**Background**

We are a start-up building pick-and-place cells for small packing lines. Our first cells go to users this season, and each needs a lightweight vacuum suction gripper for its fast robot. The gripper lifts two flat-topped packs at a time. Pack formats change often, and line operators swap grippers themselves.

**Goals**

- Lift two 0.4 kg packs together at 1 g upward, with a safety factor of 2, and move them at 1 g sideways.
- If one pack is missing, the other stays held.
- Follow tops that are uneven by 6 mm and slope locally by 10°.
- Survive a stuck pack being torn off the cups.
- Swap in two minutes with one hand tool, one way round only, returning within 0.5 mm at the cups. The gripper must not fall if its fastening loses grip.
- Replace worn cups by hand.

**Constraints**

- Pack tops are 130 x 140 mm, with centres 140 mm apart along the 130 mm side. Stay within the pair's 270 x 140 mm outline.
- At most 160 mm from robot flange to cup lips, and 320 g.
- The flange has four M3 screws on a 56.6 mm circle, on its x and y axes. A 14 h9 key, 5 mm high, lies 14 mm off centre and ends 1 mm short of the centre line. An 8 m6 pin, 6 mm long, stands 19 mm from the centre.
- The robot supplies two separate vacuum lines at -0.6 bar, in 6 mm hose.
- Dry packing rooms, 5 to 40 °C.
- 40 grippers a year, with parts at about €250 each.
- The maker is a small-batch prototype shop. It has no moulding or powder-printing equipment, and its largest one-piece plastic part is 220 x 125 x 250 mm.

## Design

**Two packs, eight cups**

I start with the lift. Two packs make 0.8 kg. At 1 g upward with a factor of 2 they need 0.8 x 19.6 x 2 = 31.4 N of suction, or 15.7 N a pack.

One large cup in the middle of each pack could give that, but a 130 x 140 mm pack would then swing about a single point at every sideways move. I use four small cups near the corners instead. A bought 20 mm bellows cup has a waist about 9.4 mm inside, and at -0.6 bar that draws up 69.4 mm² x 0.06 = 4.16 N. Four give 16.6 N a pack and eight give 33 N.

For sideways moves the wider lip counts, and I take 11 N each as an estimate to be tested. At a friction of 0.5, 1 g up with 1 g sideways asks 15.7 + 7.8 / 0.5 = 31 N of 88 N.

The cups stand at x = ±25 and ±115 and y = ±50. Each group is centred 70 mm from the wrist, over its pack, and the lips stay 10 mm inside the pack's edges. The folds give 9 mm of stroke and 15° of tilt. These are the only moving parts in use, and only vacuum and the packs move them.

The worst pull comes from a stuck pack. I take 14 N as the most one cup can pull. One group then gives 56 N at 70 mm, or 3.9 N m at the wrist, and all eight give 112 N.

**Tubes that carry both air and load**

The obvious body is an aluminium plate with eight hoses. At 244 x 114 x 4 mm it weighs 300 g before any cup is on it. Cut-outs would help, but the hoses and manifolds would remain. A truss glued from tubes is light, but it needs dozens of fitted joints in each of 40 grippers.

I make the frame in one piece and let its thick members be the air lines. On each side a port leads into a 12 mm trunk with an 8 mm bore. This runs down to a node, where four 10 mm arms with 6 mm bores go out to the elbows over the cups. The walls are 2 mm. The tie between the two nodes is solid, so the circuits never meet and a missing pack on one side leaves the other held.

The arms can't stand alone. A hand leaning on an outer cup with 50 N bends a bare arm, 70 mm from the cup's axis to the side of the node, to 50 x 70 / 85 = 41 MPa, and I allow 27 MPa in the resin. So 6 mm struts run from the hub out to the outer elbows, with thinner props, stays and edge struts between.

The price aim settles the process. Even a €10,000 mould, spread over a year's 40 grippers, takes the whole €250. Printing needs no tool, and a new pack format is only a new file. Filament would need supports inside the curved air passages, where nobody can remove them. Sintered nylon is tougher, but it would have to be bought in. Tough resin is airtight as printed, and the passages can be flushed from both ends. The frame is 244 x 114 x 100 mm, so it fits the maker's 250 mm height standing on end.

Resin is a poor place for threads. Each elbow gets a bonded aluminium bush tapped G1/8, which takes a standard barbed nipple. The nipple's hexagon stops on the bush's 1 mm nose, and a 1.3 mm O-ring round that nose is squeezed 23%. The cup's neck stretches over the barb and pulls off by hand.

For the hoses G1/8 is too big. A 9.73 mm thread in a 12 mm boss leaves 1.1 mm a side for bush and resin together, and no sealing face. An M7 bush takes a push-in fitting for 6 mm hose and leaves a proper face.

**One screw between robot and frame**

Four screws straight into the hub would be simple, but they would mean four screws at every swap. A plain round clamp has one screw but doesn't set the angle, and 0.5 mm at an outer cup, 125 mm out, is only 0.23°.

So a printed coupling stays on the robot, and its collar grips a 34.9 mm spigot on the frame. The spigot has two flats, square to each other, which the collar's jaw presses into a matching V. A slit and a 1.5 mm gap under the plate free the front half of the collar as the jaw. The rear half is one with the plate and carries the load.

The clamp screw also passes through an eye on the spigot. The eye lets the frame in one way round only. If the grip fails, the frame drops 0.25 mm and hangs on the screw.

The jerk of that drop sizes the eye. With 2 mm of resin over its hole it would bear 27 x 3 x 8 / 5.5 = 118 N, hardly more than the steady pull of 112 N. If the screw also settles in its own holes, the drop grows to 0.5 mm. I estimate the stiffness of eye and screw at 5000 N/mm, which gives a peak of 112 + √(112² + 2 x 5000 x 112 x 0.5) = 870 N. So the eye is 17.5 mm tall. The 6 mm over its hole bear 27 x 27 x 8 / 5.5 = 1060 N, and its foot on the spigot, 5.7 mm from the screw's axis, sees 870 x 5.7 / 230 = 22 MPa.

Resin creeps, so a plain screw would lose its force. I use a 5 x 20 mm shoulder screw that stops on a steel nut plate, with nine disc springs under its head. The springs set the force, about 180 N, whatever the operator's torque. The ear moves nearly twice as far as any error in the spigot's fit: 0.25 mm there is about 0.5 mm at the ear. One disc has 0.3 mm of travel and would be used up; nine have 2.7 mm.

The jaw's lever turns 180 N into 180 x 49 / 26 = 340 N on the spigot. Pressed along the screw, the V's two flats take 0.98 and 0.17 of that. At a friction of 0.3 the collar holds about 340 x 2.15 x 0.3 = 219 N, against 112 N.

Towards the robot, four headed brass inserts stand 0.4 mm proud of the plate. The flange is thus drawn onto metal, and the screws' preload stays out of the glue.

**Putting it together**

The ten bushes are bonded into the frame, then rings and nipples go in at 1 N m with the elbow held. Each circuit is leak-tested with its nipples capped before the cups go on. Inserts and nut plate are bonded into the coupling. Springs and washer stay on the screw, held by a small O-ring, so a swap is one hex key, one screw and two push-in hoses. The hoses hang from the robot's arm with a slack loop, and there are no cables.

**Check against the brief**

- *Lift:* not shown yet. I calculate 33 N against 31.4 N, but a waist 0.3 mm narrower would miss. The bought cup's pull must be measured before release, and a cup with a wider waist chosen if eight fall short. The margin beyond the safety factor is thin, so leaky or porous packs lower the payload. The sideways grip is to be tested.
- *Missing pack:* met by two separate circuits. The other pack keeps its 16.6 N and asks 7.8 N at 1 g upward.
- *Uneven tops:* 9 mm and 15° cover 6 mm and 10° taken singly. Both at once is to be tested.
- *Outline:* met, 250 x 120 mm of 270 x 140 mm, and about 258 x 128 mm with the lips fully tilted.
- *Height:* met, 140.9 mm of 160 mm with the cups free.
- *Mass:* estimated at 250 to 275 g, to be weighed.
- *Stuck pack:* not met yet where collar and spigot fit loosely; the rest is to be tested. I estimate 10 MPa at the spigot's foot and 21 MPa at the root of the jaw, against 27 MPa.
- *Swap:* one tool and one way round are met. Two minutes and 0.5 mm are to be tested.
- *Lost grip:* to be tested, with the jerk of a stuck pack. The eye hangs on the screw and by calculation bears 1060 N against a peak of 870 N. Whether the ears hold the screw under that peak is for the test to show.
- *Cup change:* met, by hand.
- *Flange:* met, with four M3 inserts on the 56.6 mm circle; the key and pin have 0.2 mm of play across.
- *Hoses:* met with two M7 push-in fittings, which must be bought with the hoses.
- *Temperature:* to be tested, with the collar clamped at 40 °C and the eye jerked at 5 °C, where resin is more brittle. The resin softens near 55 °C, so the gripper must stay away from hot washing.
- *Price:* not costed; the parts must be priced against €250 before release. Printing without tools, a one-piece frame and bought cups, nipples and springs serve it.

The weak spots are the price of resin and low mass. A 50 N push on a front cup may take the jaw's root to about 30 MPa, above what I allow. The root must be thickened until that push stays within 27 MPa, and the grip worked out again, as a stiffer jaw uses up more of the springs' force. The 4 mm end struts bear only about 27 x 6.3 x 8 / 86 = 16 N in the middle. They must grow to 6 mm, which bears 53 N, and until then operators should lift the gripper by its hub. If collar and spigot both print at their loose limit, the grip may fall to some 56 N. That still carries the packs, but even one stuck pack could pull the eye onto the screw. So the loose limit must be drawn in until the grip stays above 112 N, and every collar and spigot gauged to it, at the cost of some rejected prints.

The thicker jaw root, the closer fit and the thicker end struts are still missing from the model that follows. The first two keep the gripper on the robot, as the eye does, so none goes to a packing line until these two are drawn, and both they and the eye are tested.

design.py (build123d, millimetres) builds the pieces and their assembly, and ends with product, the parts list, where each made piece names the folder of its shop programs. Its other words: bodies: what moves as one, the first standing still; joins: how the copies of a body hold; joints: a tree, each at 0 in the pose drawn; flexible: thin and springy; springs: their two ends; order: each copy with the way it comes from, and how far; show: about six seconds of the product at work; stands: false if it is held, hung or bolted down; mounted: what a wall, door or bench holds; flexes: a piece that bends as the hinge; part_of: the larger machine; carries: the load of its use; yearly: how many are made in a year; spec: the ratings, loads, sizes and flows of such a product; turn: leaves its place by turning; tools: tool points with their payload.

FILE: design.py
"""Lightweight vacuum gripper: a printed truss whose tubes carry two air circuits to eight bellows cups
and a clamp coupling that stays on the robot when the gripper is changed."""
import math

from build123d import *


# Bellows cups: two groups of four, their lips on z = 0
CUP_INNER_X, CUP_OUTER_X, CUP_Y = 25, 115, 50
CUP_D, CUP_H = 20, 22.5
CUP_NECK_D, CUP_NECK_Z, CUP_NECK_BLEND = 10, 16.5, 1
CUP_WAIST_D = 11
CUP_CREST_Z, CUP_WAIST_Z = (13.2, 6.6), (9.9, 3.4)
CUP_FOLD_R, CUP_FOLD_TIP = 0.7, 0.65  # radius of a fold, and how far its flanks would run on to a point
CUP_WALL = 0.8
CUP_STROKE, CUP_TILT = 9, 15

# Pipe thread G1/8 (ISO 228) at the cups, for standard studs of 6 to 8; M7 at the vacuum ports, for push-in fittings for 6 mm hose
G18_D, G18_PITCH, G18_DRILL = 9.73, 0.907, 8.8
M7_D, M7_PITCH, M7_DRILL = 7, 1, 6

# Printed seats have this play across; a bonded part has less, and room behind it for spare glue; the bushes' seats have a lead-in
PLAY, GLUE_PLAY, GLUE_ROOM, MOUTH = 0.3, 0.2, 0.5, 0.3

# Nipple and sealing ring
HEX_AF, HEX_H, HEX_EDGE = 14, 6, 0.6
NIPPLE_THREAD, NIPPLE_BORE = 7.5, 3.5
STEM_D, BARB_D, BARB_TIP_D, BARB_H, BARB_LAND = 5.5, 7, 4.9, 2, 0.4
RING_GAP = 1
RING_BORE, RING_CORD = 11, 1.3  # an O-ring, squeezed 23% in that gap

# Bonded bushes carry all air threads, as resin is more brittle than sintered nylon; their flanges end elbows and bosses
BUSH_D, BUSH_L, BUSH_FLANGE, BUSH_EDGE = 11.4, 8, 0.8, 0.3
PORT_BUSH_D, PORT_BUSH_L, PORT_FLANGE, PORT_MOUTH = 9, 9, 1, 7.6
KNURL_DEPTH = 0.1  # pressed into both shanks; its crests rise as far above them
HEX_TOP = CUP_H + HEX_H
SEAT_Z = HEX_TOP + RING_GAP + BUSH_FLANGE

# Air tubes
TRUSS_Z = 43
ELBOW_D, ELBOW_BEND, ELBOW_TAPER, ELBOW_NOSE_D = 14, 7.5, 6.5, 9.7
ARM_D, ARM_BLEND = 10, 2
NODE_X = 55  # where the axes of a group's four arms meet
KNOT_D, KNOT_IN, KNOT_UP = 14.4, 1.5, 1  # the swelling at the node
INNER_ARM = [(18, 10, 0), (26, 10.2, 0), (34, 10.8, 0.2), (42, 12.2, 0.5), (49, 13.6, 0.8)]  # from the cup's axis, diameter, rise
TRUNK_X, TRUNK_D, TRUNK_BEND, TRUNK_SLOPE, TRUNK_BLEND = 35, 12, 20, 45, 8
ARM_BORE, KNOT_BORE, TRUNK_BORE, DUCT_BEND = 6, 10, 8, 5

# Struts
TIE_D, TIE_Z = 10, 42.5
POST_X, POST_D, POST_L, POST_BLEND = 35.5, 6, 16, 4
STRUT_D, STRUT_BLEND = 6, 4
STRUT_ROOT, STRUT_TIP = Vector(30, 17.5, 78), Vector(110, 47, 43.5)
EDGE_Y, EDGE_D, EDGE_PAST = 52.2, 5, 1
END_X, END_D = 118.5, 4
BRACE_D, PROP_BLEND, SMALL_BLEND = 4.5, 3, 1.2
PROP_X, PROP_FOOT = 51, 24.5  # its head on the long strut; its foot on the inner arm, from the node
STAY_X, STAY_Z = 71, 65.5  # its end on the long strut; its end on the trunk

# Hub, neck and spigot
HUB_L, HUB_W, HUB_TOP, HUB_BOTTOM = 96, 52, 98, 76.5
SKIRT_X, SKIRT_BOTTOM, SKIRT_R = 41.5, 71.5, 2
ARCH_W, ARCH_R, ARCH_EDGE, ROOF = 53, 10, 2, 2.5
HUB_WALL, DUCT_W, POCKET_R = 4, 15, 2
PORT_X, PORT_Z, PORT_D, PORT_H, PORT_BLEND = 50.5, 91, 12, 5, 0.8
NECK_D, NECK_TOP, NECK_EDGE, NECK_BLEND = 51.5, 101, 0.8, 2
SPIGOT_BLEND = 2
SPIGOT_BORE, SPIGOT_BORE_OFF, LEAD_IN = 24, 2, 0.8  # the bore lies off the axis, away from the flats

# Coupling
TOP_Z, PLATE_H, GAP, COLLAR_BOTTOM = 140.5, 10, 1.5, 105.5
DRUM_D, DRUM_EDGE, COLLAR_BORE = 53, 1.2, 35
SLIT, GUSSET = 2.5, 4.5
GAP_TURN = 12  # the gap ends on a diameter that is turned so far from x
GAP_SLANT = -20  # from the jaw's root its end runs inward at this angle, which takes the pull off the outer edge
LUG_CIRCLE, LUG_REACH, LUG_W, LUG_R, LUG_BLEND = 56.6, 31.8, 7, 1.5, 0.8
KEY_Y, KEY_W, KEY_DEPTH = -14, 14, 5
HOST_PIN_X, HOST_PIN_D = -19, 8
HOST_PLAY, HOST_PIN_DEPTH = 0.2, 7  # a push fit on the robot's key, 14 h9, and pin, ISO 2338 8 m6
EAR_X, EAR_W, EAR_BLEND, EAR_EDGE = 30, 28, 2, 1.5
SCREW_HOLE = 5.5
SCREW_X, SCREW_SINK = 23, 8.6  # the counterbore takes the springs that a clamp of resin needs, and keeps a wall to the bore

# Inside the collar
JAW_PLAY = 0.1  # across the bore: the jaw springs open for a tight spigot
VEE_TURN, VEE_APEX, VEE_RELIEF = 125, 19, 2.5  # a square V opposite the jaw: the way and distance of its corner, and the radius that clears this
REAR_RELIEF = 0.1  # the round between V and ear stands back: a tight spigot doesn't wedge there, and a tilted one still leans on it
FLUTE_R, FLUTE_TURN, FLUTE_STEP, FLUTES = 4.5, 230, 36, 3
EYE_D, EYE_H, EYE_W, EYE_Y = 9.5, 17.5, 4.5, 2  # the spigot's eye stands mostly in the fixed ear, which leaves the jaw room to close; its height puts 6 mm of resin over the hole
KEEPER_ROOM = 0.4

# Clamp
SCREW_D, SCREW_L, SCREW_HEAD_D, SCREW_HEAD_H, SCREW_KEY, SCREW_KEY_DEPTH = 5, 20, 9, 4, 2.5, 2  # shoulder screw 5 x 20
SCREW_M, SCREW_PITCH, SCREW_END, SCREW_NECK_D, SCREW_NECK_L = 4, 0.7, 8, 3, 2
DISC_D, DISC_BORE, DISC_T, DISC_FREE = 10, 5.2, 0.4, 0.7  # DIN 2093 B 10
DISCS, DISC_H = 9, 0.48  # in series, and the height of each with the screw at its stop, before the jaw gives
WASHER_D, WASHER_BORE, WASHER_H = 10, 5.3, 1  # ISO 7089 M5
KEEPER_BORE, KEEPER_CORD = 4.5, 1  # an O-ring
NUT_L, NUT_W, NUT_H, NUT_R = 14, 9, 6, 2
PART_EDGE = 0.4

# Headed inserts in the lugs
INSERT_M, INSERT_THREAD, INSERT_MOUTH, INSERT_D, INSERT_L = 3, 6.5, 3.2, 4, 8
INSERT_HEAD_D, INSERT_HEAD_H, INSERT_PROUD = 5, 0.6, 0.4

# Places that follow from the sizes
PLATE_Z = TOP_Z - PLATE_H
COLLAR_TOP = PLATE_Z - GAP
SCREW_Z = (COLLAR_BOTTOM + COLLAR_TOP) / 2
SPIGOT_D = COLLAR_BORE - JAW_PLAY
JAW_ROOT = Vector(-DRUM_D / 2, 0).rotate(Axis.Z, GAP_TURN)
CUP_SHOULDER_Z = CUP_NECK_Z - CUP_WALL / 4
LIP_Z = CUP_WAIST_Z[-1]
NODE = Vector(NODE_X, 0, TRUSS_Z)
KNOT = NODE + Vector(-KNOT_IN, 0, KNOT_UP)
TRUNK_KNEE = Vector(TRUNK_X, 0, KNOT.Z + (KNOT.X - TRUNK_X) * math.tan(math.radians(TRUNK_SLOPE)))
PROP_BASE = NODE + (Vector(CUP_INNER_X, CUP_Y, TRUSS_Z) - NODE).normalized() * PROP_FOOT
QUARTERS = [(1, 1), (1, -1), (-1, -1), (-1, 1)]
CUPS = [(side * x, row * CUP_Y) for side in (-1, 1) for row in (-1, 1) for x in (CUP_INNER_X, CUP_OUTER_X)]  # left group, then right
PORTS = [Plane((side * PORT_X, 0, PORT_Z), z_dir=(side, 0, 0)) for side in (-1, 1)]
LUGS = [(x * LUG_CIRCLE / 2, y * LUG_CIRCLE / 2) for x, y in ((1, 0), (0, 1), (-1, 0), (0, -1))]
SCREW_SEAT = Plane((SCREW_X, SCREW_SINK - EAR_W / 2, SCREW_Z), x_dir=(0, 0, 1), z_dir=(0, -1, 0))
HEAD_SEAT = SCREW_SEAT.offset(WASHER_H + DISCS * DISC_H)
NUT_SEAT = HEAD_SEAT.offset(-SCREW_L).reverse()
UP, DOWN = (Align.CENTER, Align.CENTER, Align.MIN), (Align.CENTER, Align.CENTER, Align.MAX)


def square_to(start, end, across=(0, 0, -1)):
    """The plane at start that looks toward end, with its x axis nearest to across."""
    way, across = (Vector(end) - Vector(start)).normalized(), Vector(across)
    return Plane(start, x_dir=across - way * across.dot(way), z_dir=way)


def in_quarter(point, sx, sy):
    """A point of the right rear quarter, mirrored into another quarter."""
    return Vector(sx * point.X, sy * point.Y, point.Z)


def on_strut(x):
    """The point at x on the axis of the long strut."""
    return STRUT_ROOT + (STRUT_TIP - STRUT_ROOT) * ((x - STRUT_ROOT.X) / (STRUT_TIP.X - STRUT_ROOT.X))


def prop_middle():
    """Halfway up the prop between inner arm and long strut."""
    return (PROP_BASE + on_strut(PROP_X)) / 2


def rod(start, end, d, across=(0, 0, -1), domed=False):
    """A straight strut between two points, with flat or domed ends."""
    length = (Vector(end) - Vector(start)).length
    with BuildPart() as strut:
        if domed:
            with BuildSketch(Plane.XZ):
                with Locations((0, length / 2)):
                    SlotCenterToCenter(length, d, rotation=90)
                split(bisect_by=Plane.YZ)
            revolve(axis=Axis.Z)
        else:
            Cylinder(d / 2, length, align=UP)
    return square_to(start, end, across).location * strut.solid()


def pipe(points, d, *bends):
    """A round body along corner points, with a bend radius for each corner."""
    with BuildPart() as tube:
        with BuildLine():
            FilletPolyline(*points, radius=bends)
        with BuildSketch(square_to(points[0], points[1], across=(0, 1, 0))):
            Circle(d / 2)
        sweep()
    return tube.part


def blend(part, solid, radius):
    """Joins solid to the part that is being built, with a fillet all round the joint."""
    add(solid)
    fillet(part.edges(Select.NEW), radius)


def blind_hole(d, depth):
    """A hole down from z = 0 with a lead-in at its mouth, and the same bevel round its flat floor."""
    with BuildPart() as hole:
        with BuildSketch(Plane.XZ):
            Polygon((0, 0), (0, -depth), (d / 2 - MOUTH, -depth), (d / 2, MOUTH - depth), (d / 2, -MOUTH), (d / 2 + MOUTH, 0), align=None)
        revolve(axis=Axis.Z)
    return hole.part


def vee_section(d):
    """A circle with two flats at the rear, square to each other: the section of spigot and bore"""
    with BuildSketch() as section:
        Circle(d / 2)
        with PolarLocations(VEE_APEX / math.sqrt(2), 2, VEE_TURN - 45, 90, endpoint=True):
            Rectangle(d, d, align=(Align.MIN, Align.CENTER), mode=Mode.SUBTRACT)
    return section.sketch


def hexagon(af, height, edge):
    """A hexagon on z = 0, its corners turned off at both ends."""
    with BuildPart() as bar:
        Cylinder(0.58 * af, height, align=UP)
        chamfer(bar.edges().filter_by(GeomType.CIRCLE), edge)
        with BuildSketch():
            RegularPolygon(af / 2, 6, major_radius=False)
        extrude(amount=height, mode=Mode.INTERSECT)
    return bar.part


def elbow(x):
    """The rear elbow at x: upright over its cup, bent toward the node, and flowing down into the arm."""
    bend_z, nose_x = TRUSS_Z - ELBOW_BEND, ELBOW_BEND + ELBOW_TAPER
    with BuildPart() as knee:
        with BuildSketch(Plane((0, 0, bend_z), x_dir=(-1, 0, 0), z_dir=(0, 0, 1))) as foot:
            Circle(ELBOW_D / 2)
        extrude(amount=SEAT_Z - bend_z)
        revolve(foot.sketch, Axis((ELBOW_BEND, 0, bend_z), (0, 1, 0)), 90)
        with BuildSketch(Plane.XZ):
            with BuildLine():
                taper = Spline((ELBOW_BEND, TRUSS_Z + ELBOW_D / 2), (nose_x, TRUSS_Z + ELBOW_NOSE_D / 2), tangents=[(1, 0), (8, -1)])
                Polyline(taper @ 1, (nose_x, TRUSS_Z), (ELBOW_BEND, TRUSS_Z), taper @ 0)
            make_face()
        revolve(axis=Axis((0, 0, TRUSS_Z), (1, 0, 0)))
    return Plane((x, CUP_Y, 0), x_dir=(NODE_X - x, -CUP_Y, 0), z_dir=(0, 0, 1)).location * knee.solid()


def rim():
    """The four elbows of the right group, with the struts along its sides and across its end."""
    with BuildPart() as ring:
        add([elbow(CUP_INNER_X), elbow(CUP_OUTER_X)])
        blend(ring, rod((CUP_INNER_X - EDGE_PAST, EDGE_Y, TRUSS_Z), (CUP_OUTER_X - EDGE_PAST, EDGE_Y, TRUSS_Z), EDGE_D, domed=True), SMALL_BLEND)
        blend(ring, rod((END_X, -END_D, TRUSS_Z), (END_X, EDGE_Y, TRUSS_Z), END_D, domed=True), SMALL_BLEND)
        split(bisect_by=Plane.XZ, keep=Keep.BOTTOM)
        mirror(about=Plane.XZ)
    return ring.part


def air_tubes():
    """Trunk, node and four arms of the right group, with the feet of the props on the inner arms."""
    inner, outer = Vector(CUP_INNER_X, CUP_Y, TRUSS_Z), Vector(CUP_OUTER_X, CUP_Y, TRUSS_Z)
    inward, start = (NODE - inner).normalized(), ELBOW_BEND + 1
    rear = [(inner + inward * s + Vector(0, 0, rise), inward, d) for s, d, rise in [(start, ARM_D, 0), *INNER_ARM]]
    front = [(in_quarter(at, 1, -1), in_quarter(way, -1, 1), d) for at, way, d in reversed(rear)]
    with BuildPart() as tubes:
        # Both inner arms are one bow, which swells into the node
        for at, way, d in [*rear, (KNOT, Vector(0, -1, 0), KNOT_D), *front]:
            with BuildSketch(square_to(at, at + way)):
                Circle(d / 2)
        loft()
        blend(tubes, pipe([(TRUNK_X, 0, HUB_BOTTOM + 1), TRUNK_KNEE, KNOT], TRUNK_D, TRUNK_BEND), TRUNK_BLEND)
        for row in (-1, 1):
            blend(tubes, rod(in_quarter(outer + (NODE - outer).normalized() * start, 1, row), NODE, ARM_D), ARM_BLEND)
        for row in (-1, 1):
            blend(tubes, rod(in_quarter(prop_middle(), 1, row), in_quarter(PROP_BASE, 1, row), BRACE_D, across=(1, 0, 0)), PROP_BLEND)
    return tubes.part


def long_strut():
    """The right rear strut from the hub to the outer elbow, with its stay to the trunk and the head of its prop."""
    with BuildPart() as strut:
        add(rod(STRUT_ROOT, STRUT_TIP, STRUT_D, across=(0, -1, 0), domed=True))
        blend(strut, rod(on_strut(STAY_X), (POST_X, 0, STAY_Z), BRACE_D), SMALL_BLEND)
        blend(strut, rod(on_strut(PROP_X), prop_middle(), BRACE_D, across=(1, 0, 0)), SMALL_BLEND)
    return strut.part


def tie():
    """The solid tie between the nodes, with a web up to each trunk and four V braces up to the hub."""
    with BuildPart() as bar:
        add(rod((-TIE_D, 0, TIE_Z), (KNOT.X, 0, TIE_Z), TIE_D))
        blend(bar, rod(STRUT_ROOT, (0, 0, TIE_Z), BRACE_D), SMALL_BLEND)
        split(bisect_by=Plane.XZ, keep=Keep.BOTTOM)
        mirror(about=Plane.XZ)
        with BuildSketch(Plane.XY.offset(TIE_Z)):
            with Locations((POST_X - POST_D / 2, 0)):
                SlotOverall(POST_L, POST_D, align=(Align.MIN, Align.CENTER))
        post = extrude(amount=TRUNK_KNEE.Z - TIE_Z, mode=Mode.PRIVATE)
        blend(bar, split(post, Plane(KNOT, z_dir=(1, 0, 1)), Keep.BOTTOM, mode=Mode.PRIVATE), POST_BLEND)
        split(bisect_by=Plane.YZ)
        mirror(about=Plane.YZ)
    return bar.part


def cross():
    """Two rods that cross under the arch."""
    with BuildPart() as rods:
        add(rod(in_quarter(STRUT_ROOT, -1, 1), in_quarter(STRUT_ROOT, 1, -1), BRACE_D))
        blend(rods, rod(in_quarter(STRUT_ROOT, -1, -1), STRUT_ROOT, BRACE_D), PROP_BLEND)
    return rods.part


def spigot():
    """From the collar's mouth up: two flats that the jaw presses into the collar's V, so that the frame goes in one way only
    and has no play to turn, and an eye that the clamp screw passes through, so that it can't drop out"""
    with BuildPart() as plug:
        with BuildSketch(Plane.XY.offset(COLLAR_BOTTOM - LEAD_IN)):
            add(vee_section(SPIGOT_D))
        extrude(amount=PLATE_Z - COLLAR_BOTTOM + LEAD_IN)
        chamfer(plug.faces().sort_by(Axis.Z)[-1].edges(), LEAD_IN)
        with BuildSketch(Plane.XZ.offset(-EYE_Y)):
            with Locations((SCREW_X + EYE_D / 2, SCREW_Z)):
                RectangleRounded(SCREW_X, EYE_H, EYE_D / 2, align=(Align.MAX, Align.CENTER))
            with Locations((SCREW_X, SCREW_Z)):
                Circle(SCREW_HOLE / 2, mode=Mode.SUBTRACT)
        extrude(amount=EYE_W / 2, both=True)
        chamfer(plug.edges(Select.LAST).filter_by(GeomType.CIRCLE).filter_by(lambda e: e.center().X > SPIGOT_D / 2), MOUTH)
    return plug.part


def hub():
    """The oval hub with neck and spigot: a shell with an arch through it and a duct in each end."""
    foot_top = COLLAR_BOTTOM - LEAD_IN
    with BuildPart() as shell:
        # The spigot's foot, neck and deck are turned about the wrist's axis, and trimmed to the oval
        with BuildSketch(Plane.XZ) as turned:
            Polygon((0, TRUNK_KNEE.Z), (HUB_L, TRUNK_KNEE.Z), (HUB_L, HUB_TOP), (NECK_D / 2, HUB_TOP), (NECK_D / 2, NECK_TOP),
                    (SPIGOT_D / 2, NECK_TOP), (SPIGOT_D / 2, foot_top), (0, foot_top), align=None)
            for corner, radius in [((NECK_D / 2, HUB_TOP), NECK_BLEND), ((NECK_D / 2, NECK_TOP), NECK_EDGE), ((SPIGOT_D / 2, NECK_TOP), SPIGOT_BLEND)]:
                fillet(turned.vertices().sort_by_distance(corner)[0], radius)
        revolve(axis=Axis.Z)
        with BuildSketch():
            Ellipse(HUB_L / 2, HUB_W / 2)
        extrude(amount=TOP_Z, mode=Mode.INTERSECT)
        # Roots of the long struts
        for quarter in QUARTERS:
            blend(shell, rod(in_quarter(STRUT_ROOT, *quarter), in_quarter(on_strut(PROP_X), *quarter), STRUT_D), STRUT_BLEND)
        # Underside, stepped down round those roots
        with BuildSketch(Plane.XZ) as under:
            Polygon((0, 0), (HUB_L, 0), (HUB_L, HUB_BOTTOM), (SKIRT_X, HUB_BOTTOM), (SKIRT_X, SKIRT_BOTTOM), (0, SKIRT_BOTTOM), align=None)
            fillet(under.vertices().filter_by(lambda v: v.X == SKIRT_X), SKIRT_R)
            mirror(about=Plane.YZ)
        extrude(amount=HUB_W, both=True, mode=Mode.SUBTRACT)
        # Arch, with rounded edges
        with BuildSketch(Plane.XZ):
            with Locations((0, HUB_TOP - ROOF)):
                RectangleRounded(ARCH_W, HUB_TOP, ARCH_R, align=(Align.CENTER, Align.MAX))
        extrude(amount=HUB_W, both=True, mode=Mode.SUBTRACT)
        fillet(shell.edges(Select.NEW).filter_by(lambda e: abs(e.center().Y) > DUCT_W and e.center().Z > SKIRT_BOTTOM + 0.1), ARCH_EDGE)
        # Pockets from below, on both sides of the ducts
        with BuildSketch():
            Ellipse(HUB_L / 2 - HUB_WALL, HUB_W / 2 - HUB_WALL)
        extrude(amount=HUB_BOTTOM, mode=Mode.SUBTRACT)
        with BuildSketch(Plane.XY.offset(HUB_BOTTOM)) as pockets:
            Ellipse(HUB_L / 2 - HUB_WALL, HUB_W / 2 - HUB_WALL)
            Rectangle(HUB_L, DUCT_W, mode=Mode.SUBTRACT)
            fillet(pockets.vertices(), POCKET_R)
        extrude(amount=HUB_TOP - ROOF - HUB_BOTTOM, mode=Mode.SUBTRACT)
        # The neck goes on through the roof, and fills the middle of the arch's rounded edge
        with Locations((0, 0, HUB_TOP)):
            Cylinder(NECK_D / 2, ROOF, align=DOWN)
        # Bosses of the vacuum ports
        for port in PORTS:
            blend(shell, rod(port.offset(-PORT_H).origin, port.offset(-PORT_FLANGE).origin, PORT_D), PORT_BLEND)
        # The spigot is hollow
        add(spigot())
        with BuildSketch(Plane.XY.offset(PLATE_Z)):
            with PolarLocations(SPIGOT_BORE_OFF, 1, VEE_TURN + 180):
                Circle(SPIGOT_BORE / 2)
        extrude(amount=HUB_TOP - ROOF - PLATE_Z, mode=Mode.SUBTRACT)
    return shell.part


def air_way():
    """The right circuit: from the port, down the trunk, to the node and its four cups"""
    with BuildPart() as air:
        add(pipe([(PORT_X, 0, PORT_Z), (TRUNK_X, 0, PORT_Z), TRUNK_KNEE, KNOT], TRUNK_BORE, DUCT_BEND, TRUNK_BEND))
        with Locations(KNOT):
            Sphere(KNOT_BORE / 2)
        for x, y in CUPS[4:]:
            add(pipe([(x, y, SEAT_Z), (x, y, TRUSS_Z), NODE], ARM_BORE, ELBOW_BEND))
    return air.part


def make_frame():
    with BuildPart() as frame:
        add([air_tubes(), rim()])
        strut = long_strut()
        blend(frame, [strut, strut.mirror(Plane.XZ)], SMALL_BLEND)
        mirror(about=Plane.YZ)
        add(tie())
        add(hub())
        add(cross())
        air = air_way()
        add([air, air.mirror(Plane.YZ)], mode=Mode.SUBTRACT)
        # Seats of the bushes, with play over the knurl's crests; the flanges stop on the faces of elbows and bosses
        with Locations(*[(x, y, SEAT_Z) for x, y in CUPS]):
            add(blind_hole(BUSH_D + 2 * KNURL_DEPTH + GLUE_PLAY, BUSH_L - RING_GAP - BUSH_FLANGE + GLUE_ROOM), rotation=(180, 0, 0), mode=Mode.SUBTRACT)
        with Locations(*[port.offset(-PORT_FLANGE) for port in PORTS]):
            add(blind_hole(PORT_BUSH_D + 2 * KNURL_DEPTH + GLUE_PLAY, PORT_BUSH_L - PORT_FLANGE + GLUE_ROOM), mode=Mode.SUBTRACT)
    return frame.part


def make_coupling():
    with BuildPart() as coupling:
        # Collar with its two ears
        with BuildSketch(Plane.XY.offset(COLLAR_BOTTOM)) as collar:
            Circle(DRUM_D / 2)
            Rectangle(EAR_X, EAR_W, align=(Align.MIN, Align.CENTER))
            fillet(collar.vertices().filter_by(lambda v: 0 < v.X < EAR_X), EAR_BLEND)
            fillet(collar.vertices().filter_by(lambda v: v.X == EAR_X), EAR_EDGE)
        extrude(amount=COLLAR_TOP - COLLAR_BOTTOM)
        fillet(coupling.faces().sort_by(Axis.Z)[0].edges(), DRUM_EDGE)
        # The gap frees the front half of the collar as a jaw, and ends in a full radius.
        # The rear half is one with the plate and carries the gripper
        with Locations((0, 0, COLLAR_TOP)):
            Cylinder(DRUM_D / 2, GAP, align=UP)
        for start, turn in (((0, 0, 0), GAP_TURN), (JAW_ROOT, GAP_SLANT)):
            with BuildSketch(Plane(start, x_dir=(0, 1, 0), z_dir=(1, 0, 0)).rotated((0, 0, turn)).offset(-GAP)):
                with Locations((0, COLLAR_TOP)):
                    SlotOverall(DRUM_D, GAP, align=(Align.MAX, Align.MIN))
            extrude(amount=DRUM_D, mode=Mode.SUBTRACT)
        # Bore with its lead-in: round in the jaw, and a V in the rear half
        with BuildSketch(Plane.XY.offset(COLLAR_BOTTOM)):
            add(vee_section(COLLAR_BORE))
        extrude(amount=PLATE_Z - COLLAR_BOTTOM, mode=Mode.SUBTRACT)
        chamfer(coupling.edges(Select.LAST).group_by(Axis.Z)[0], LEAD_IN)
        # The round beside the V is relieved, the V's corner is cleared, and flutes spread the jaw's bending away from its root
        with BuildSketch(Plane.XY.offset(COLLAR_BOTTOM)):
            add(vee_section(COLLAR_BORE + 2 * REAR_RELIEF))
            Rectangle(DRUM_D, DRUM_D, align=(Align.MIN, Align.MIN), mode=Mode.INTERSECT)
            with PolarLocations(COLLAR_BORE / 2, 1, VEE_TURN):
                Circle(VEE_RELIEF)
            with PolarLocations(COLLAR_BORE / 2, FLUTES, FLUTE_TURN, FLUTES * FLUTE_STEP):
                Circle(FLUTE_R)
        extrude(amount=PLATE_Z - COLLAR_BOTTOM, mode=Mode.SUBTRACT)
        # Slit, and the way up it for the spigot's eye
        with Locations((0, 0, COLLAR_BOTTOM)):
            Box(DRUM_D, SLIT, PLATE_Z - COLLAR_BOTTOM, align=(Align.MIN, Align.CENTER, Align.MIN), mode=Mode.SUBTRACT)
        with BuildSketch(Plane.XY.offset(COLLAR_BOTTOM)):
            with Locations((0, EYE_Y)):
                RectangleRounded(SCREW_X + EYE_D / 2 + PLAY, EYE_W + 2 * PLAY, 2 * PLAY, align=(Align.MIN, Align.CENTER))
        extrude(amount=SCREW_Z + EYE_H / 2 + LEAD_IN - COLLAR_BOTTOM, mode=Mode.SUBTRACT)
        # Plate with four lugs
        with BuildSketch(Plane.XY.offset(PLATE_Z)) as plate:
            Circle(DRUM_D / 2)
            RectangleRounded(2 * LUG_REACH, LUG_W, LUG_R)
            RectangleRounded(LUG_W, 2 * LUG_REACH, LUG_R)
            fillet(plate.vertices().filter_by(lambda v: math.isclose(math.hypot(v.X, v.Y), DRUM_D / 2, abs_tol=0.1)), LUG_BLEND)
        extrude(amount=PLATE_H)
        # The lug at the jaw's root flows into the collar
        with BuildSketch(Plane.XZ):
            with Locations((-DRUM_D / 2 - GUSSET + MOUTH, PLATE_Z)):
                Rectangle(2 * GUSSET, GUSSET, align=(Align.MIN, Align.MAX))
                with Locations((0, -GUSSET)):
                    Circle(GUSSET, mode=Mode.SUBTRACT)
        extrude(amount=LUG_W / 2, both=True)
        # The robot's face: a slot for its key and a hole for its pin, both with a lead-in, and a seat for an M3 insert in each lug
        with Locations((0, KEY_Y, TOP_Z)):
            Box(DRUM_D, KEY_W + HOST_PLAY, KEY_DEPTH, align=(Align.MAX, Align.CENTER, Align.MAX), mode=Mode.SUBTRACT)
        chamfer(coupling.edges(Select.LAST).group_by(Axis.Z)[-1].filter_by(Axis.X).filter_by(lambda e: e.length > KEY_W), MOUTH)
        with Locations((HOST_PIN_X, 0, TOP_Z)):
            add(blind_hole(HOST_PIN_D + HOST_PLAY, HOST_PIN_DEPTH), mode=Mode.SUBTRACT)
        with Locations(*[(x, y, TOP_Z) for x, y in LUGS]):
            CounterBoreHole((INSERT_D + GLUE_PLAY) / 2, (INSERT_HEAD_D + GLUE_PLAY) / 2, INSERT_HEAD_H - INSERT_PROUD, INSERT_L + GLUE_ROOM)
        # Seat of the clamp screw's washer and springs, with room below for their keeper ring
        with Locations(SCREW_SEAT):
            Cylinder((WASHER_D + PLAY) / 2, DRUM_D, align=UP, mode=Mode.SUBTRACT)
            Cylinder((SCREW_D + KEEPER_ROOM) / 2 + KEEPER_CORD, KEEPER_CORD + KEEPER_ROOM, align=DOWN, mode=Mode.SUBTRACT)
            Cylinder(SCREW_HOLE / 2, DRUM_D, align=DOWN, mode=Mode.SUBTRACT)
        # Pocket that keeps the nut from turning
        with BuildSketch(NUT_SEAT):
            RectangleRounded(NUT_L + PLAY, NUT_W + PLAY, NUT_R)
        extrude(amount=DRUM_D, mode=Mode.SUBTRACT)
    return coupling.part


def make_thread_bush():
    """Tapped G1/8 right through. The flange stops on the elbow's face, and the nipple's hexagon on the nose below it,
    so that the O-ring's gap lies between turned faces. The shank's knurl, which keys it in the glue, isn't drawn"""
    with BuildPart() as bush:
        Cylinder(BUSH_D / 2, BUSH_L, align=UP)
        chamfer(bush.edges().filter_by(GeomType.CIRCLE), BUSH_EDGE)
        with Locations((0, 0, RING_GAP)):
            Cylinder(ELBOW_D / 2, BUSH_FLANGE, align=UP)
        Hole(G18_D / 2)
    return bush.part


def make_port_bush():
    """Tapped M7 right through, as a G1/8 bush would leave this boss no wall and no sealing face. The seal of an M7 fitting, 10 across,
    lies wholly on the flange, and the fitting's preload stays in the metal. The shank's knurl isn't drawn"""
    with BuildPart() as bush:
        Cylinder(PORT_D / 2, PORT_FLANGE, align=DOWN)
        Cylinder(PORT_BUSH_D / 2, PORT_BUSH_L, align=DOWN)
        ends = bush.faces().sort_by(Axis.Z)
        chamfer(ends[0].edges() + ends[-1].edges(), BUSH_EDGE)
        CounterSinkHole(M7_D / 2, PORT_MOUTH / 2, counter_sink_angle=90)
    return bush.part


def suction_cup():
    """The whole cup: a neck, drawn as it is stretched over the nipple's stem, two folds and the lip."""
    half = CUP_WALL / 2
    crest, waist = CUP_D / 2 - half + CUP_FOLD_TIP, CUP_WAIST_D / 2 - half - CUP_FOLD_TIP
    folds = [point for crest_z, waist_z in zip(CUP_CREST_Z, CUP_WAIST_Z) for point in ((crest, crest_z), (waist, waist_z))]
    with BuildPart() as cup:
        with BuildSketch(Plane.XZ) as wall:
            with BuildLine():
                FilletPolyline((CUP_NECK_D / 2 - half, CUP_NECK_Z), *folds, (CUP_D / 2 - half, half), radius=CUP_FOLD_R)
                offset(amount=half)
            make_face()
            with Locations((STEM_D / 2, CUP_H)):
                Rectangle((CUP_NECK_D - STEM_D) / 2, CUP_H - CUP_SHOULDER_Z, align=(Align.MIN, Align.MAX))
            fillet(wall.vertices().sort_by_distance((CUP_NECK_D / 2, CUP_NECK_Z))[0], CUP_NECK_BLEND)
        revolve(axis=Axis.Z)
    return cup.part


def make_cup_bellows():
    """The part of the cup that sits on the nipple, and whose folds close."""
    with BuildPart() as bellows:
        add(suction_cup())
        split(bisect_by=Plane.XY.offset(LIP_Z), keep=Keep.TOP)
    return bellows.part


def make_cup_lip():
    """The part of the cup that moves with the load."""
    with BuildPart() as lip:
        add(suction_cup())
        split(bisect_by=Plane.XY.offset(LIP_Z), keep=Keep.BOTTOM)
    return lip.part


def make_nipple():
    """Origin at the hexagon's underside: the G1/8 thread points up, and the barb catches under the cup's neck."""
    shoulder = CUP_SHOULDER_Z - CUP_H
    with BuildPart() as nipple:
        add(hexagon(HEX_AF, HEX_H, HEX_EDGE))
        Cylinder(G18_D / 2, HEX_H + NIPPLE_THREAD, align=UP)
        chamfer(nipple.faces().sort_by(Axis.Z)[-1].edges(), (G18_D - G18_DRILL) / 2)
        with BuildSketch(Plane.XZ):
            Polygon((0, 0), (0, shoulder - BARB_H), (BARB_TIP_D / 2, shoulder - BARB_H), (BARB_D / 2, shoulder - BARB_LAND),
                    (BARB_D / 2, shoulder), (STEM_D / 2, shoulder), (STEM_D / 2, 0), align=None)
        revolve(axis=Axis.Z)
        Hole(NIPPLE_BORE / 2)
    return nipple.part


def make_sealing_ring():
    """Drawn at its free size, and so into the faces that it presses on."""
    with BuildPart() as ring:
        Torus((RING_BORE + RING_CORD) / 2, RING_CORD / 2)
    return ring.part


def make_clamp_screw():
    """Origin under the head. Its shoulder stops on the nut, so that the springs set the clamp's force, and the key doesn't."""
    with BuildPart() as screw:
        Cylinder(SCREW_HEAD_D / 2, SCREW_HEAD_H, align=UP)
        Cylinder(SCREW_D / 2, SCREW_L, align=DOWN)
        Cylinder(SCREW_NECK_D / 2, SCREW_L + SCREW_NECK_L, align=DOWN)
        with Locations((0, 0, -SCREW_L - SCREW_NECK_L)):
            Cylinder(SCREW_M / 2, SCREW_END - SCREW_NECK_L, align=DOWN)
        ends = screw.faces().sort_by(Axis.Z)
        chamfer(ends[0].edges() + ends[-1].edges(), PART_EDGE)
        with BuildSketch(Plane.XY.offset(SCREW_HEAD_H)):
            RegularPolygon(SCREW_KEY / 2, 6, major_radius=False)
        extrude(amount=-SCREW_KEY_DEPTH, mode=Mode.SUBTRACT)
    return screw.part


def make_disc_spring():
    """Drawn pressed from DISC_FREE to DISC_H, about its middle plane, with the inner edge up."""
    with BuildPart() as disc:
        with BuildSketch(Plane.XZ):
            Polygon((DISC_D / 2, -DISC_H / 2), (DISC_D / 2, DISC_T - DISC_H / 2), (DISC_BORE / 2, DISC_H / 2), (DISC_BORE / 2, DISC_H / 2 - DISC_T), align=None)
        revolve(axis=Axis.Z)
    return disc.part


def make_clamp_washer():
    with BuildPart() as washer:
        Cylinder(WASHER_D / 2, WASHER_H, align=UP)
        Hole(WASHER_BORE / 2)
    return washer.part


def make_keeper_ring():
    """It keeps washer and springs on the screw when this is out. Drawn at its free size, and so into the shoulder that it grips."""
    with BuildPart() as ring:
        Torus((KEEPER_BORE + KEEPER_CORD) / 2, KEEPER_CORD / 2)
    return ring.part


def make_clamp_nut():
    """A tapped plate that spreads the screw's pull over the ear, and gives its shoulder a flat seat on either face."""
    with BuildPart() as nut:
        with BuildSketch():
            RectangleRounded(NUT_L, NUT_W, NUT_R)
        extrude(amount=NUT_H)
        Hole(SCREW_M / 2)
    return nut.part


def make_lug_insert():
    """Its head stops in the lug's counterbore and stands proud by more than the print errs, so that the robot's flange is drawn onto metal,
    and no preload goes through the glue. Its closed end keeps glue out of the thread. The knurl isn't drawn"""
    with BuildPart() as insert:
        Cylinder(INSERT_HEAD_D / 2, INSERT_HEAD_H, align=DOWN)
        Cylinder(INSERT_D / 2, INSERT_L, align=DOWN)
        chamfer(insert.faces().sort_by(Axis.Z)[0].edges(), PART_EDGE)
        CounterSinkHole(INSERT_M / 2, INSERT_MOUTH / 2, INSERT_THREAD, counter_sink_angle=90)
    return insert.part


if __name__ == "__main__":
    insert, bush, ring, nipple = make_lug_insert(), make_thread_bush(), make_sealing_ring(), make_nipple()
    bellows, lip, port_bush, disc = make_cup_bellows(), make_cup_lip(), make_port_bush(), make_disc_spring()
    assembly = Compound(children=[
        Location() * make_coupling(),  # Coupling-1
        Location() * make_frame(),  # Frame-1
        SCREW_SEAT.location * make_clamp_washer(),  # Clamp washer-1
        *[SCREW_SEAT.offset(WASHER_H + (n + 0.5) * DISC_H).location * Rot(180 * n, 0, 0) * disc for n in range(DISCS)],  # Disc spring
        HEAD_SEAT.location * make_clamp_screw(),  # Clamp screw-1
        SCREW_SEAT.offset(-KEEPER_CORD / 2).location * make_keeper_ring(),  # Keeper ring-1
        NUT_SEAT.location * make_clamp_nut(),  # Clamp nut-1
        *[Pos(x, y, TOP_Z + INSERT_PROUD) * insert for x, y in LUGS],  # Lug insert
        *[port.location * port_bush for port in PORTS],  # Port bush
        *[Pos(x, y, HEX_TOP) * bush for x, y in CUPS],  # Thread bush
        *[Pos(x, y, HEX_TOP + RING_GAP / 2) * ring for x, y in CUPS],  # Sealing ring
        *[Pos(x, y, CUP_H) * nipple for x, y in CUPS],  # Nipple
        *[Pos(x, y, 0) * bellows for x, y in CUPS],  # Suction cup bellows
        *[Pos(x, y, 0) * lip for x, y in CUPS],  # Suction cup lip
    ])

# At -0.6 bar the waist of each cup draws its folds up with 4.2 N. Eight lift 33 N: 0.8 kg at 1 g upward, with a safety factor of 2.
# Against sliding the wider lips count, 11 N each: 1 g upward with 1 g sideways asks 31 N of their 88 N, at a friction of 0.5.
# There is no wire on the gripper. Each port takes a hose from an ejector of the robot, which also has the valves and the vacuum switch;
# the two circuits don't meet, so a missing pack on one side doesn't drop the other.
PAYLOAD_KG, SUCTION_N, VACUUM_BAR = 0.8, 33, -0.6
PULL_OFF_N = 14  # the most that one cup can pull, when its pack is stuck
CUP_UNIT = "bellows suction cup 20 mm, 2.5 folds, silicone 55 Shore A, 4.2 N"
STATIONS = list(enumerate(CUPS, start=1))
LEFT, RIGHT = STATIONS[:4], STATIONS[4:]


def copies(piece, count=len(CUPS)):
    return [f"{piece}-{n}" for n in range(1, count + 1)]


def cups_to(motion, value, stations=STATIONS):
    return {f"cup {n}.{motion}": value for n, _ in stations}


product = {
    "name": "Lightweight vacuum suction gripper",
    "yearly": 40,
    "part_of": "pick-and-place robot",
    "stands": False,
    "mounted": ["Coupling-1"],  # by four M3 screws at 0.6 N m, a key and a pin that belong to the robot
    "pieces": {
        "Frame": {"folder": "frame", "material": "resin", "finish": "white plastic"},
        "Coupling": {"folder": "coupling", "material": "resin", "finish": "white plastic"},
        "Thread bush": {"folder": "thread_bush", "material": "aluminium 6061-T6", "finish": "aluminium"},
        "Port bush": {"folder": "port_bush", "material": "aluminium 6061-T6", "finish": "aluminium"},
        "Clamp nut": {"folder": "clamp_nut", "material": "stainless steel 304", "finish": "stainless steel"},
        "Clamp screw": {"bought": "shoulder screw 5 x 20, M4, 12.9", "material": "alloy steel 12.9", "finish": "blackened steel", "grams": 5.6,
                        "threads": [{"male": True, "d": SCREW_M, "pitch": SCREW_PITCH, "from": [0, 0, -SCREW_L - SCREW_NECK_L], "to": [0, 0, -SCREW_L - SCREW_END]}]},
        "Disc spring": {"bought": "disc spring DIN 2093 B, 10 x 5.2 x 0.4, 209 N", "material": "spring steel 51CrV4", "finish": "blackened steel", "grams": 0.18, "flexible": True},
        "Clamp washer": {"bought": "ISO7089 M5", "finish": "stainless steel"},
        "Keeper ring": {"bought": "ORING 4.5x1", "material": "rubber NBR", "finish": "black rubber"},
        "Lug insert": {"bought": "headed blind knurled insert M3 x 8 for bonding, nickel-plated brass", "material": "brass", "finish": "nickel", "grams": 0.5,
                       "threads": [{"male": False, "d": INSERT_M, "pitch": 0.5, "from": [0, 0, 0], "to": [0, 0, -INSERT_THREAD]}]},
        "Sealing ring": {"bought": "ORING 11x1.3", "material": "rubber NBR", "finish": "#30384a rubber"},
        "Nipple": {"bought": "barbed nipple G1/8 male, anodised aluminium, 14 across flats, 3.5 bore", "material": "aluminium", "finish": "aluminium", "grams": 4.1,
                   "threads": [{"male": True, "d": G18_D, "pitch": G18_PITCH, "from": [0, 0, HEX_H], "to": [0, 0, HEX_H + NIPPLE_THREAD]}]},
        "Suction cup bellows": {"bought": CUP_UNIT, "material": "silicone", "finish": "#8e9898 rubber", "grams": 1.6, "flexible": True},
        "Suction cup lip": {"bought": CUP_UNIT, "material": "silicone", "finish": "#8e9898 rubber", "grams": 0.3, "flexible": True},
    },
    "bodies": {"gripper": [], **{f"lip {n}": [f"Suction cup lip-{n}"] for n, _ in STATIONS}},
    "joins": [
        # The screw is turned to its stop, with 2 N m. The springs then set the force in the ears, and their travel takes up creep
        # and the print error of bore and spigot. If the collar slips, the eye hangs on the screw.
        # The collar is drawn as printed, before its jaw gives
        ["Frame-1", "Coupling-1", "clamp"],
        ["Clamp nut-1", "Coupling-1", "glue"],
        *[[insert, "Coupling-1", "glue"] for insert in copies("Lug insert", len(LUGS))],
        *[[bush, "Frame-1", "glue"] for bush in copies("Thread bush") + copies("Port bush", len(PORTS))],
        # No catch springs: the rubber neck is stretched over the barb, and grips and seals on the stem
        *[[f"Suction cup bellows-{n}", f"Nipple-{n}", "snap"] for n, _ in STATIONS],
    ],
    # The gripper has no drive of its own: vacuum closes the folds, and they spring open again.
    "joints": [{"name": f"cup {n}", "type": "turn-slide", "on": "gripper", "moves": f"lip {n}", "at": [x, y, CUP_NECK_Z], "axis": [0, 0, 1], "about": [0, 1, 0],
                "range": {"slide": [0, CUP_STROKE], "turn": [-CUP_TILT, CUP_TILT]}, "flexes": f"Suction cup bellows-{n}"} for n, (x, y) in STATIONS],
    "springs": [{"copy": f"Suction cup bellows-{n}", "from": ["gripper", [x, y, CUP_H]], "to": [f"lip {n}", [x, y, LIP_Z]]} for n, (x, y) in STATIONS],
    # The tool point lies in the air amid the lips, and the load reaches the nipples through the cups
    "tools": [{"on": "Frame-1", "at": [0, 0, 0], "payload_kg": PAYLOAD_KG}],
    "carries": [{"on": copies("Nipple"), "newtons": SUCTION_N}],
    "order": [
        {"put": ["Frame-1"]},
        *[{"put": [bush], "from": list(port.z_dir), "travel": 15} for bush, port in zip(copies("Port bush", len(PORTS)), PORTS)],  # their fittings take 1.5 N m
        {"put": copies("Thread bush"), "from": [0, 0, -1], "travel": 15},
        {"put": copies("Sealing ring"), "from": [0, 0, -1], "travel": 15},
        {"put": copies("Nipple"), "from": [0, 0, -1], "travel": 15},  # 1 N m, with the elbow held; the O-ring's drag keeps it from shaking loose
        {"put": copies("Suction cup bellows") + copies("Suction cup lip"), "from": [0, 0, -1], "travel": 15},
        {"group": "coupling", "steps": [
            {"put": ["Coupling-1"]},
            {"put": copies("Lug insert", len(LUGS)), "from": [0, 0, 1], "travel": 12},
            {"put": ["Clamp nut-1"], "from": [0, 1, 0], "travel": 20},
        ]},
        {"put": ["@coupling"], "from": [0, 0, 1], "travel": 35},
        {"group": "screw", "steps": [
            {"put": ["Clamp screw-1"]},
            *[{"put": [part], "from": [0, 1, 0], "travel": 32} for part in [*reversed(copies("Disc spring", DISCS)), "Clamp washer-1", "Keeper ring-1"]],
        ]},
        {"put": ["@screw"], "from": [0, -1, 0], "travel": 35},
    ],
    "show": [
        {"move": {**cups_to("turn", CUP_TILT / 2, LEFT), **cups_to("turn", -CUP_TILT / 2, RIGHT)}, "seconds": 0.8},
        {"move": {**cups_to("slide", CUP_STROKE, LEFT), **cups_to("turn", 0, LEFT)}, "seconds": 1.2},
        {"move": {**cups_to("slide", CUP_STROKE, RIGHT), **cups_to("turn", 0, RIGHT)}, "seconds": 1.2},
        {"move": cups_to("slide", 0), "seconds": 0.8},
        {"move": cups_to("slide", CUP_STROKE), "seconds": 1.2},
        {"move": cups_to("slide", 0), "seconds": 0.8},
    ],
    "spec": {
        "size": [250, 120, 140],
        # One group is torn off a stuck pack; the payload is moved sideways at 1 g.
        "loads": [{"on": "Frame-1", "newtons": len(RIGHT) * PULL_OFF_N, "way": [0, 0, -1], "at": [(CUP_INNER_X + CUP_OUTER_X) / 2, 0, SEAT_Z]},
                  {"on": "Frame-1", "newtons": round(PAYLOAD_KG * 9.81), "way": [0, 1, 0], "at": [0, 0, 0]}],
        "grams": 250,
        "mates": [["Port bush-1", "M7"], ["Port bush-2", "M7"], ["Coupling-1", f"PCD {LUG_CIRCLE}"]],
        "flows": [{"of": "air", "bar": VACUUM_BAR, "in": [x, y, 1], "out": [math.copysign(PORT_X - 1, x), 0, PORT_Z], "bore": NIPPLE_BORE} for x, y in CUPS],
    },
}
